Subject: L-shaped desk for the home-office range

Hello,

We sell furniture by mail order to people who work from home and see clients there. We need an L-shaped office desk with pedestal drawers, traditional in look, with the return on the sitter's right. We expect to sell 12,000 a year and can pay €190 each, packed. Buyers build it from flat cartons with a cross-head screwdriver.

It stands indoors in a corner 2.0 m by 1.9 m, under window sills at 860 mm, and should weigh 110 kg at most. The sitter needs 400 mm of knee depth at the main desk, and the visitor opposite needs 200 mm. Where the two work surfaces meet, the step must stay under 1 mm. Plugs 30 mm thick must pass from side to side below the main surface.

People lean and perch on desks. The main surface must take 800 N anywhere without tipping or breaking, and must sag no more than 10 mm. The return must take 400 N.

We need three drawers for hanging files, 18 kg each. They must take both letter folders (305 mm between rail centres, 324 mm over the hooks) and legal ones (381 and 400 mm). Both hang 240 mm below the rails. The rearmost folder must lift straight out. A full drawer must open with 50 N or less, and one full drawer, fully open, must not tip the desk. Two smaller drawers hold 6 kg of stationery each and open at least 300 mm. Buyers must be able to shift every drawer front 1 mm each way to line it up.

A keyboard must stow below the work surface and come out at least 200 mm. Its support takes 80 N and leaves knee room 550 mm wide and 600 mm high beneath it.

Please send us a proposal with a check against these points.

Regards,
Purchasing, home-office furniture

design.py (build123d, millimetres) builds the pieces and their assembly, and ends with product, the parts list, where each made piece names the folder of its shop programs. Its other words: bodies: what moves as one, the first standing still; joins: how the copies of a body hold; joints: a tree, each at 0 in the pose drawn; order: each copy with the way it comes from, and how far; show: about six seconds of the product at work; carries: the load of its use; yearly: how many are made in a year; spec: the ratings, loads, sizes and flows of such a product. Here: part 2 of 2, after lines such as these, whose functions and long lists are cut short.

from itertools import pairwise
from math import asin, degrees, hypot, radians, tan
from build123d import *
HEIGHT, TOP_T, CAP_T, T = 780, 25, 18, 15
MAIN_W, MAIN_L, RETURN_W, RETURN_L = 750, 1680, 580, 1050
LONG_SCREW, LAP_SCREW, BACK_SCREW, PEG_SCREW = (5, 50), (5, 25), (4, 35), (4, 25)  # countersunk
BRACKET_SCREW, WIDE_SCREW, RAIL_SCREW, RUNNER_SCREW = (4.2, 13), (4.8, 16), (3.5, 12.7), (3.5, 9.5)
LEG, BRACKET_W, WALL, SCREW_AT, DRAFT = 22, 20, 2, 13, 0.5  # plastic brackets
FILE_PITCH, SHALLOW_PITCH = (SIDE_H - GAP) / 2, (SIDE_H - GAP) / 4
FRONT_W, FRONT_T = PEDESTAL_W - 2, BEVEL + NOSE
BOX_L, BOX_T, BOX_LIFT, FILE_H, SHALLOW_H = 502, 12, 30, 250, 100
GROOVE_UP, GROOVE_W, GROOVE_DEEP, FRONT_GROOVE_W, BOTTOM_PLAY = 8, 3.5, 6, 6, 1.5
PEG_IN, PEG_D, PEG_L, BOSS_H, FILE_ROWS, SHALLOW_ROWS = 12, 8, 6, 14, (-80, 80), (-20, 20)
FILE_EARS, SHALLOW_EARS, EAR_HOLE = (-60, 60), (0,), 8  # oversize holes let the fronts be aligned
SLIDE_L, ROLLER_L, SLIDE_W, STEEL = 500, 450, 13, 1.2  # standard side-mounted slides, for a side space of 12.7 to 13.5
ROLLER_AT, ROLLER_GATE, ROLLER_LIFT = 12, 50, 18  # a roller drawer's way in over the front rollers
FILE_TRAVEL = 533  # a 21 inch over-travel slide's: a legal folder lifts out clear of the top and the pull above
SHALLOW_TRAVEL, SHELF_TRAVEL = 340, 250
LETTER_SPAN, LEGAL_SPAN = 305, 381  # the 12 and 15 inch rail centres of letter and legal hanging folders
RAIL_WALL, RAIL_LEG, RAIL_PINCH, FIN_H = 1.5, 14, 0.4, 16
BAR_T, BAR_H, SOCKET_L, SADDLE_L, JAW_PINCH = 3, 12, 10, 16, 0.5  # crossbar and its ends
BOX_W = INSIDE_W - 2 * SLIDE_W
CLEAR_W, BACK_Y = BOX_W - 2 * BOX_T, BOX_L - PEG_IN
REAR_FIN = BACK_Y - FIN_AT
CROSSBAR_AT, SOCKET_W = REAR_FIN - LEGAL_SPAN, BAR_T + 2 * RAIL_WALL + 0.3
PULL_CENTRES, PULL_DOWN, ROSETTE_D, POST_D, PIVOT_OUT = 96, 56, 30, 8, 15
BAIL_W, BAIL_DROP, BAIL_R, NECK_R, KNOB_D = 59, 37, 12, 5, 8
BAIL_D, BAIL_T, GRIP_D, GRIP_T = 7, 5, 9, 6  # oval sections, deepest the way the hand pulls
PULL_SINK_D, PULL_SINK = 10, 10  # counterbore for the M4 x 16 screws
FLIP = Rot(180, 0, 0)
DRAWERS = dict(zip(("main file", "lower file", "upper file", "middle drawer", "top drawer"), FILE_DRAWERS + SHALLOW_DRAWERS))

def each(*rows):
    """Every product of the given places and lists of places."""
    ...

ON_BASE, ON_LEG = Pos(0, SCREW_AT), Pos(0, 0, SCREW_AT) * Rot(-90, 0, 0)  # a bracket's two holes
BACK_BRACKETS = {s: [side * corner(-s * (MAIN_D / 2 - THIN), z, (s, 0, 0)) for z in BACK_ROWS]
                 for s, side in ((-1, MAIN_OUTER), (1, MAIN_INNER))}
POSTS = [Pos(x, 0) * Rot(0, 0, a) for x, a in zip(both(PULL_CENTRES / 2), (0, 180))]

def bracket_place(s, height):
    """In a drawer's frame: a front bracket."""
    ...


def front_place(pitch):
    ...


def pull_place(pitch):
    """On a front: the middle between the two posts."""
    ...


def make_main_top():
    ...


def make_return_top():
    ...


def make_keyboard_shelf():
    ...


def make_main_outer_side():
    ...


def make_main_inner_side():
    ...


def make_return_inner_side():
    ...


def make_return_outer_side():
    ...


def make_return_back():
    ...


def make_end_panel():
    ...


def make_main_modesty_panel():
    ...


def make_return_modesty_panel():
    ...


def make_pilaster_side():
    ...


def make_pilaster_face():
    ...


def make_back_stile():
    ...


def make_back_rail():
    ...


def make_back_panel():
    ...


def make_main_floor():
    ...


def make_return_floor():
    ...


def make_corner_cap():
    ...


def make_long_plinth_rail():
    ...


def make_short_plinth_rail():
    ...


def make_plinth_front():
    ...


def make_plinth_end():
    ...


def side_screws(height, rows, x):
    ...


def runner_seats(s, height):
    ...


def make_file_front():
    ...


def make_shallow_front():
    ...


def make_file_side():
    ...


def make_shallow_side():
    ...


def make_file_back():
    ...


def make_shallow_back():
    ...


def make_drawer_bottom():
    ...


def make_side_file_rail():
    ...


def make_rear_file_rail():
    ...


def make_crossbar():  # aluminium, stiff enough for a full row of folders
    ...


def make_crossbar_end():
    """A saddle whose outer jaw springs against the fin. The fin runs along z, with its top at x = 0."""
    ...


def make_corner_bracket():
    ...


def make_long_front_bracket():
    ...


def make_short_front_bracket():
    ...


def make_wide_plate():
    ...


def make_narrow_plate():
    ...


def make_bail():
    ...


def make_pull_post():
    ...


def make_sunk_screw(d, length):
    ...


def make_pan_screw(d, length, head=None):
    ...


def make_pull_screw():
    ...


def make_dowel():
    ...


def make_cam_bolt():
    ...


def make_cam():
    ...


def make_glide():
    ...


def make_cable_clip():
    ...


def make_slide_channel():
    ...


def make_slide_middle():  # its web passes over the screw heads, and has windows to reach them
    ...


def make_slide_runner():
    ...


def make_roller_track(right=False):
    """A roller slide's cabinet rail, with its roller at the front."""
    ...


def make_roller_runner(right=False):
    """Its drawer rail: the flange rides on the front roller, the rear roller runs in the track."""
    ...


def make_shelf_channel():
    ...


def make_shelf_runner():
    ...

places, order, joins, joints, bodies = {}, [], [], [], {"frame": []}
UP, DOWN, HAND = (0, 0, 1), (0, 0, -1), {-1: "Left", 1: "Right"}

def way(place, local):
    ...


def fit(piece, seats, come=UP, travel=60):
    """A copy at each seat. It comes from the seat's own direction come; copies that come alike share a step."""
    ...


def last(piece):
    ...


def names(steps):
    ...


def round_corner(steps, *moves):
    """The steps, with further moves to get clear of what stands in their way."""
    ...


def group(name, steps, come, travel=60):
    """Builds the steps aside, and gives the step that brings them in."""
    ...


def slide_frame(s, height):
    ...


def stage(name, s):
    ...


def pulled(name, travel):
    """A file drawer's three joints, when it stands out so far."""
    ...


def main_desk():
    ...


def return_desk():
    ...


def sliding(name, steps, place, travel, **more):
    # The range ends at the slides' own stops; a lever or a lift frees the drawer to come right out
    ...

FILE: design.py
def file_rails(name, at, walls, back):
    top, room = BOX_LIFT + FILE_H, REAR_FIN - RAIL_WALL / 2
    rails = fit("Side file rail", [at * Pos(s * (BOX_W - BOX_T) / 2, room / 2, top) * Rot(0, 0, -90 * s) for s in (-1, 1)])
    rails += fit("Rear file rail", at * Pos(0, BACK_Y, top))
    joins.extend([rail, wall, "clamp"] for rail, wall in zip(names(rails), [*walls, back]))
    middle = at * Pos(0, CROSSBAR_AT, top + FIN_H)
    saddle = Plane((LETTER_SPAN / 2, 0, 0), x_dir=UP, z_dir=(0, 1, 0)).location
    crossbar = fit("Crossbar", middle * Pos(0, 0, -BAR_H))
    crossbar += fit("Crossbar end", each(middle, [Rot(0, 0, 180), Pos()], saddle), (0, 1, 0))
    joins.extend([end, last("Crossbar"), "glue"] for end in names(crossbar[1:]))
    bodies[name + " crossbar"] = names(crossbar)
    # The bar's open saddles sit on the fins and it is lifted off for letter folders; their sprung jaws keep it from creeping
    joints.append({"name": name + " crossbar", "type": "slide", "on": name, "moves": name + " crossbar", "lifts_off": True,
                   "at": tuple(middle.position), "axis": way(at, (0, 1, 0)), "holds_by": [last("Crossbar end"), last("Side file rail")],
                   "range": [SADDLE_L / 2 - CROSSBAR_AT, room - SADDLE_L / 2 - CROSSBAR_AT]})  # from the front to the rear fin
    return rails + group(name + " crossbar", crossbar, UP)


def drawer(name, at, deep):
    kind, bracket, pitch, height, rows, ears, travel = (
        ("File", "Long front bracket", FILE_PITCH, FILE_H, FILE_ROWS, FILE_EARS, FILE_TRAVEL / 2) if deep else
        ("Shallow", "Short front bracket", SHALLOW_PITCH, SHALLOW_H, SHALLOW_ROWS, SHALLOW_EARS, SHALLOW_TRAVEL))
    front, out = at * front_place(pitch), way(at, (0, -1, 0))
    middle, angles = front * pull_place(pitch), [at * bracket_place(s, height) for s in (-1, 1)]
    pivot = middle * Pos(0, 0, PIVOT_OUT) * Rot(-90, 0, 0)
    pull = fit("Bail", pivot) + fit("Pull post", each(middle, POSTS), (-1, 0, 0), 15)
    steps = fit(kind + " front", front) + group(name + " pull", pull, out)
    steps += fit("Pull screw", each(middle, POSTS, Pos(0, 0, PULL_SINK - FRONT_T) * FLIP))
    steps += fit(bracket, angles, (0, 1, 0)) + fit("Wide screw", each(angles, [Pos(x, 0) for x in ears], ON_LEG, Pos(0, 0, WALL)))
    steps += fit("Drawer bottom", at * Pos(0, (BACK_Y - BOX_T / 2) / 2, BOX_LIFT + GROOVE_UP), (0, 1, 0))
    steps += fit(kind + " back", at * Pos(0, BACK_Y, BOX_LIFT), (0, 1, 0))
    walls = []
    for s in (-1, 1):
        wall = at * Pos(s * (BOX_W - BOX_T) / 2, BOX_L / 2, BOX_LIFT) * Rot(0, 0, -90 * s)
        steps += fit(kind + " side", wall, (0, 1, 0))
        steps += fit("Peg screw", each(wall, side_screws(height, rows, -s * (BOX_L / 2 - PEG_IN))))
        steps += fit("Back screw", each(wall, side_screws(height, rows, s * (BOX_L / 2 - PEG_IN))))
        steps += fit("Slide runner" if deep else HAND[s] + " roller runner", at * slide_frame(s, height), (-1, 0, 0))
        steps += fit("Runner screw", each(wall, runner_seats(s, height), Pos(0, 0, STEEL)))
        walls.append(last(kind + " side"))
    if deep:
        steps += file_rails(name, at, walls, last("File back"))
    carried = {"on": stage(name, -1), "after": {stage(name, s): travel for s in (-1, 1)}} if deep else {}
    sliding(name, steps + pull[1:], at * Pos(0, 0, BOX_LIFT + height / 2), travel, **carried)
    swing = degrees(asin((PIVOT_OUT - GRIP_T / 2) / BAIL_DROP))  # until the grip meets the front
    bodies[name + " bail"] = [last("Bail")]
    joints.append({"name": name + " bail", "type": "hinge", "on": name, "moves": name + " bail", "at": tuple(pivot.position),
                   "axis": way(pivot, (-1, 0, 0)), "range": [-int(swing), 180 + int(swing)], "holds_by": "hand"})
    if deep:
        return group(name, steps, out, BOX_L + 50)
    to_gate = ROLLER_L - 2 * ROLLER_AT - ROLLER_GATE / 2  # there its rollers drop in behind those of the tracks
    return round_corner(group(name, steps, out, to_gate), (0, 0, ROLLER_LIFT), way(at, (0, to_gate - BOX_L - 50, 0)))


building = main_desk() + return_desk()
for title, spot in DRAWERS.items():
    building += drawer(title, spot, "file" in title)
order += building


def copies(piece, shape):
    return [at * shape for at in places[piece]]


if __name__ == "__main__":
    assembly = Compound(children=[
        *copies("Main top", make_main_top()),  # Main top
        *copies("Return top", make_return_top()),  # Return top
        *copies("Keyboard shelf", make_keyboard_shelf()),  # Keyboard shelf
        *copies("Main outer side", make_main_outer_side()),  # Main outer side

        *copies("Main inner side", make_main_inner_side()),  # Main inner side
        *copies("Return inner side", make_return_inner_side()),  # Return inner side
        *copies("Return outer side", make_return_outer_side()),  # Return outer side
        *copies("Return back", make_return_back()),  # Return back
        *copies("End panel", make_end_panel()),  # End panel
        *copies("Main modesty panel", make_main_modesty_panel()),  # Main modesty panel
        *copies("Return modesty panel", make_return_modesty_panel()),  # Return modesty panel

        *copies("Pilaster side", make_pilaster_side()),  # Pilaster side
        *copies("Pilaster face", make_pilaster_face()),  # Pilaster face
        *copies("Back stile", make_back_stile()),  # Back stile
        *copies("Back rail", make_back_rail()),  # Back rail
        *copies("Back panel", make_back_panel()),  # Back panel
        *copies("Main floor", make_main_floor()),  # Main floor
        *copies("Return floor", make_return_floor()),  # Return floor
        *copies("Corner cap", make_corner_cap()),  # Corner cap
        *copies("Long plinth rail", make_long_plinth_rail()),  # Long plinth rail
        *copies("Short plinth rail", make_short_plinth_rail()),  # Short plinth rail
        *copies("Plinth front", make_plinth_front()),  # Plinth front
        *copies("Plinth end", make_plinth_end()),  # Plinth end
        *copies("File front", make_file_front()),  # File front
        *copies("File side", make_file_side()),  # File side
        *copies("File back", make_file_back()),  # File back
        *copies("Shallow front", make_shallow_front()),  # Shallow front
        *copies("Shallow side", make_shallow_side()),  # Shallow side
        *copies("Shallow back", make_shallow_back()),  # Shallow back
        *copies("Drawer bottom", make_drawer_bottom()),  # Drawer bottom
        *copies("Side file rail", make_side_file_rail()),  # Side file rail
        *copies("Rear file rail", make_rear_file_rail()),  # Rear file rail
        *copies("Crossbar", make_crossbar()),  # Crossbar
        *copies("Crossbar end", make_crossbar_end()),  # Crossbar end
        *copies("Corner bracket", make_corner_bracket()),  # Corner bracket
        *copies("Long front bracket", make_long_front_bracket()),  # Long front bracket
        *copies("Short front bracket", make_short_front_bracket()),  # Short front bracket
        *copies("Wide plate", make_wide_plate()),  # Wide plate
        *copies("Narrow plate", make_narrow_plate()),  # Narrow plate
        *copies("Bail", make_bail()),  # Bail
        *copies("Pull post", make_pull_post()),  # Pull post
        *copies("Slide channel", make_slide_channel()),  # Slide channel
        *copies("Slide middle", make_slide_middle()),  # Slide middle
        *copies("Slide runner", make_slide_runner()),  # Slide runner
        *copies("Left roller track", make_roller_track()),  # Left roller track
        *copies("Left roller runner", make_roller_runner()),  # Left roller runner
        *copies("Right roller track", make_roller_track(right=True)),  # Right roller track
        *copies("Right roller runner", make_roller_runner(right=True)),  # Right roller runner
        *copies("Shelf channel", make_shelf_channel()),  # Shelf channel
        *copies("Shelf runner", make_shelf_runner()),  # Shelf runner
        *copies("Cam", make_cam()),  # Cam
        *copies("Cam bolt", make_cam_bolt()),  # Cam bolt
        *copies("Dowel", make_dowel()),  # Dowel
        *copies("Glide", make_glide()),  # Glide
        *copies("Cable clip", make_cable_clip()),  # Cable clip
        *copies("Long screw", make_sunk_screw(*LONG_SCREW)),  # Long screw
        *copies("Lap screw", make_sunk_screw(*LAP_SCREW)),  # Lap screw
        *copies("Back screw", make_sunk_screw(*BACK_SCREW)),  # Back screw
        *copies("Peg screw", make_sunk_screw(*PEG_SCREW)),  # Peg screw
        *copies("Bracket screw", make_pan_screw(*BRACKET_SCREW)),  # Bracket screw
        *copies("Rail screw", make_pan_screw(*RAIL_SCREW)),  # Rail screw
        *copies("Runner screw", make_pan_screw(*RUNNER_SCREW)),  # Runner screw
        *copies("Wide screw", make_pan_screw(*WIDE_SCREW, head=12)),  # Wide screw
        *copies("Pull screw", make_pull_screw()),  # Pull screw
    ])


def made(material, finish, *pieces, **more):
    return {p: {"folder": p.lower().replace(" ", "_"), "material": material, "finish": finish, **more} for p in pieces}


def unit(name, finish, grams, *pieces):
    return {p: {"bought": name, "material": "steel DC01", "finish": finish, "grams": g} for p, g in zip(pieces, grams)}


def wood_thread(d, length):
    return [{"male": True, "d": d, "pitch": -0.45 * d, "from": [0, 0, 0], "to": [0, 0, -length]}]


product = {
    "name": "L-shaped office desk with two drawer pedestals",
    "yearly": 12000,
    "pieces": {
        **made("MDF", "#ece7dc paint", "Main top", "Return top", "Keyboard shelf"),
        **made("light MDF", "#ece7dc paint", "Main outer side", "Main inner side", "Return inner side", "Return outer side",
               "Return back", "End panel", "Main modesty panel", "Return modesty panel"),  # 600 kg/m3
        **made("MDF", "#ece7dc paint", "Pilaster side", "Pilaster face", "Back stile", "Back rail", "Back panel",
               "Main floor", "Return floor", "Corner cap", "Long plinth rail", "Short plinth rail", "Plinth front",
               "Plinth end", "File front", "File side", "File back", "Shallow front", "Shallow side", "Shallow back",
               "Drawer bottom"),
        **made("PVC", "black plastic", "Side file rail", "Rear file rail", flexible=True),
        **made("aluminium 6063-T6", "aluminium", "Crossbar"),
        **made("ABS", "black plastic", "Crossbar end", flexible=True),
        **made("ABS", "black plastic", "Corner bracket", "Long front bracket", "Short front bracket"),
        **made("steel DC01", "zinc steel", "Wide plate", "Narrow plate"),
        **made("zinc", "#2b2622 paint", "Bail", "Pull post"),
        **unit("over-travel ball-bearing drawer slide 500, travel 533, with hold-in detent and lever disconnect, 45 kg", "zinc steel",
               (240, 160, 110), "Slide channel", "Slide middle", "Slide runner"),
        **unit("self-closing roller drawer slide 450, left, 25 kg", "white paint", (130, 90), "Left roller track", "Left roller runner"),
        **unit("self-closing roller drawer slide 450, right, 25 kg", "white paint", (130, 90), "Right roller track", "Right roller runner"),
        **unit("keyboard slide 350 with hangers, detents and lever disconnect, 25 kg", "zinc steel", (240, 90), "Shelf channel", "Shelf runner"),
        "Cam": {"bought": "furniture cam lock 15 x 12", "material": "zinc", "finish": "zinc steel", "grams": 7},
        "Cam bolt": {"bought": "cam lock bolt 5 x 34", "material": "cold-heading steel C10C", "finish": "zinc steel", "threads": wood_thread(5, 10)},
        "Dowel": {"bought": "fluted beech dowel 8 x 30", "material": "beech", "finish": "beech"},
        "Glide": {"bought": "push-in furniture glide 14 with ribbed stem 5", "material": "PA6", "finish": "white plastic", "grams": 1},
        "Cable clip": {"bought": "screw-on cable clip", "material": "PA6", "finish": "black plastic", "grams": 3},
        **{p: {"bought": "WOOD %gx%g" % size} for p, size in (
            ("Long screw", LONG_SCREW), ("Lap screw", LAP_SCREW), ("Back screw", BACK_SCREW), ("Peg screw", PEG_SCREW))},
        **{p: {"bought": "TAPPING %gx%g" % size} for p, size in (
            ("Bracket screw", BRACKET_SCREW), ("Rail screw", RAIL_SCREW), ("Runner screw", RUNNER_SCREW))},
        "Wide screw": {"bought": "wafer head wood screw 4.8 x 16", "material": "cold-heading steel C10C", "finish": "zinc steel",
                       "threads": wood_thread(*WIDE_SCREW)},
        "Pull screw": {"bought": "ISO7045 M4x16"},
    },
    "bodies": bodies,
    "joins": joins,
    "joints": joints,
    "order": order,
    "show": [
        {"move": {"top drawer bail": 70, "lower file bail": 70}, "seconds": 0.6},
        {"move": {"top drawer": 300, **pulled("lower file", FILE_TRAVEL), "keyboard shelf": 220}, "seconds": 1.4},
        {"move": {"top drawer": 0, **pulled("lower file", 0), "top drawer bail": 0, "lower file bail": 0, "main file bail": 70,
                  "upper file bail": 70, "middle drawer bail": 70}, "seconds": 1.2},
        {"move": {**pulled("main file", 360), **pulled("upper file", FILE_TRAVEL), "middle drawer": 200,
                  "upper file crossbar": LEGAL_SPAN - LETTER_SPAN}, "seconds": 1.4},
        {"move": {**pulled("main file", 0), **pulled("upper file", 0), "middle drawer": 0, "keyboard shelf": 0, "main file bail": 0,
                  "upper file bail": 0, "middle drawer bail": 0, "upper file crossbar": 0}, "seconds": 1.4},
    ],
    "carries": [{"on": ["Main top-1"], "newtons": 900}, {"on": ["Return top-1"], "newtons": 450},
                {"on": ["Keyboard shelf-1"], "newtons": 100}, {"on": ["Side file rail-1", "Side file rail-2"], "newtons": 200},
                {"on": ["Crossbar-2", "Rear file rail-2"], "newtons": 200}, {"on": ["Drawer bottom-5"], "newtons": 70}],
    "spec": {"size": [MAIN_W + RETURN_L, MAIN_L, HEIGHT], "grams": 109000},
}
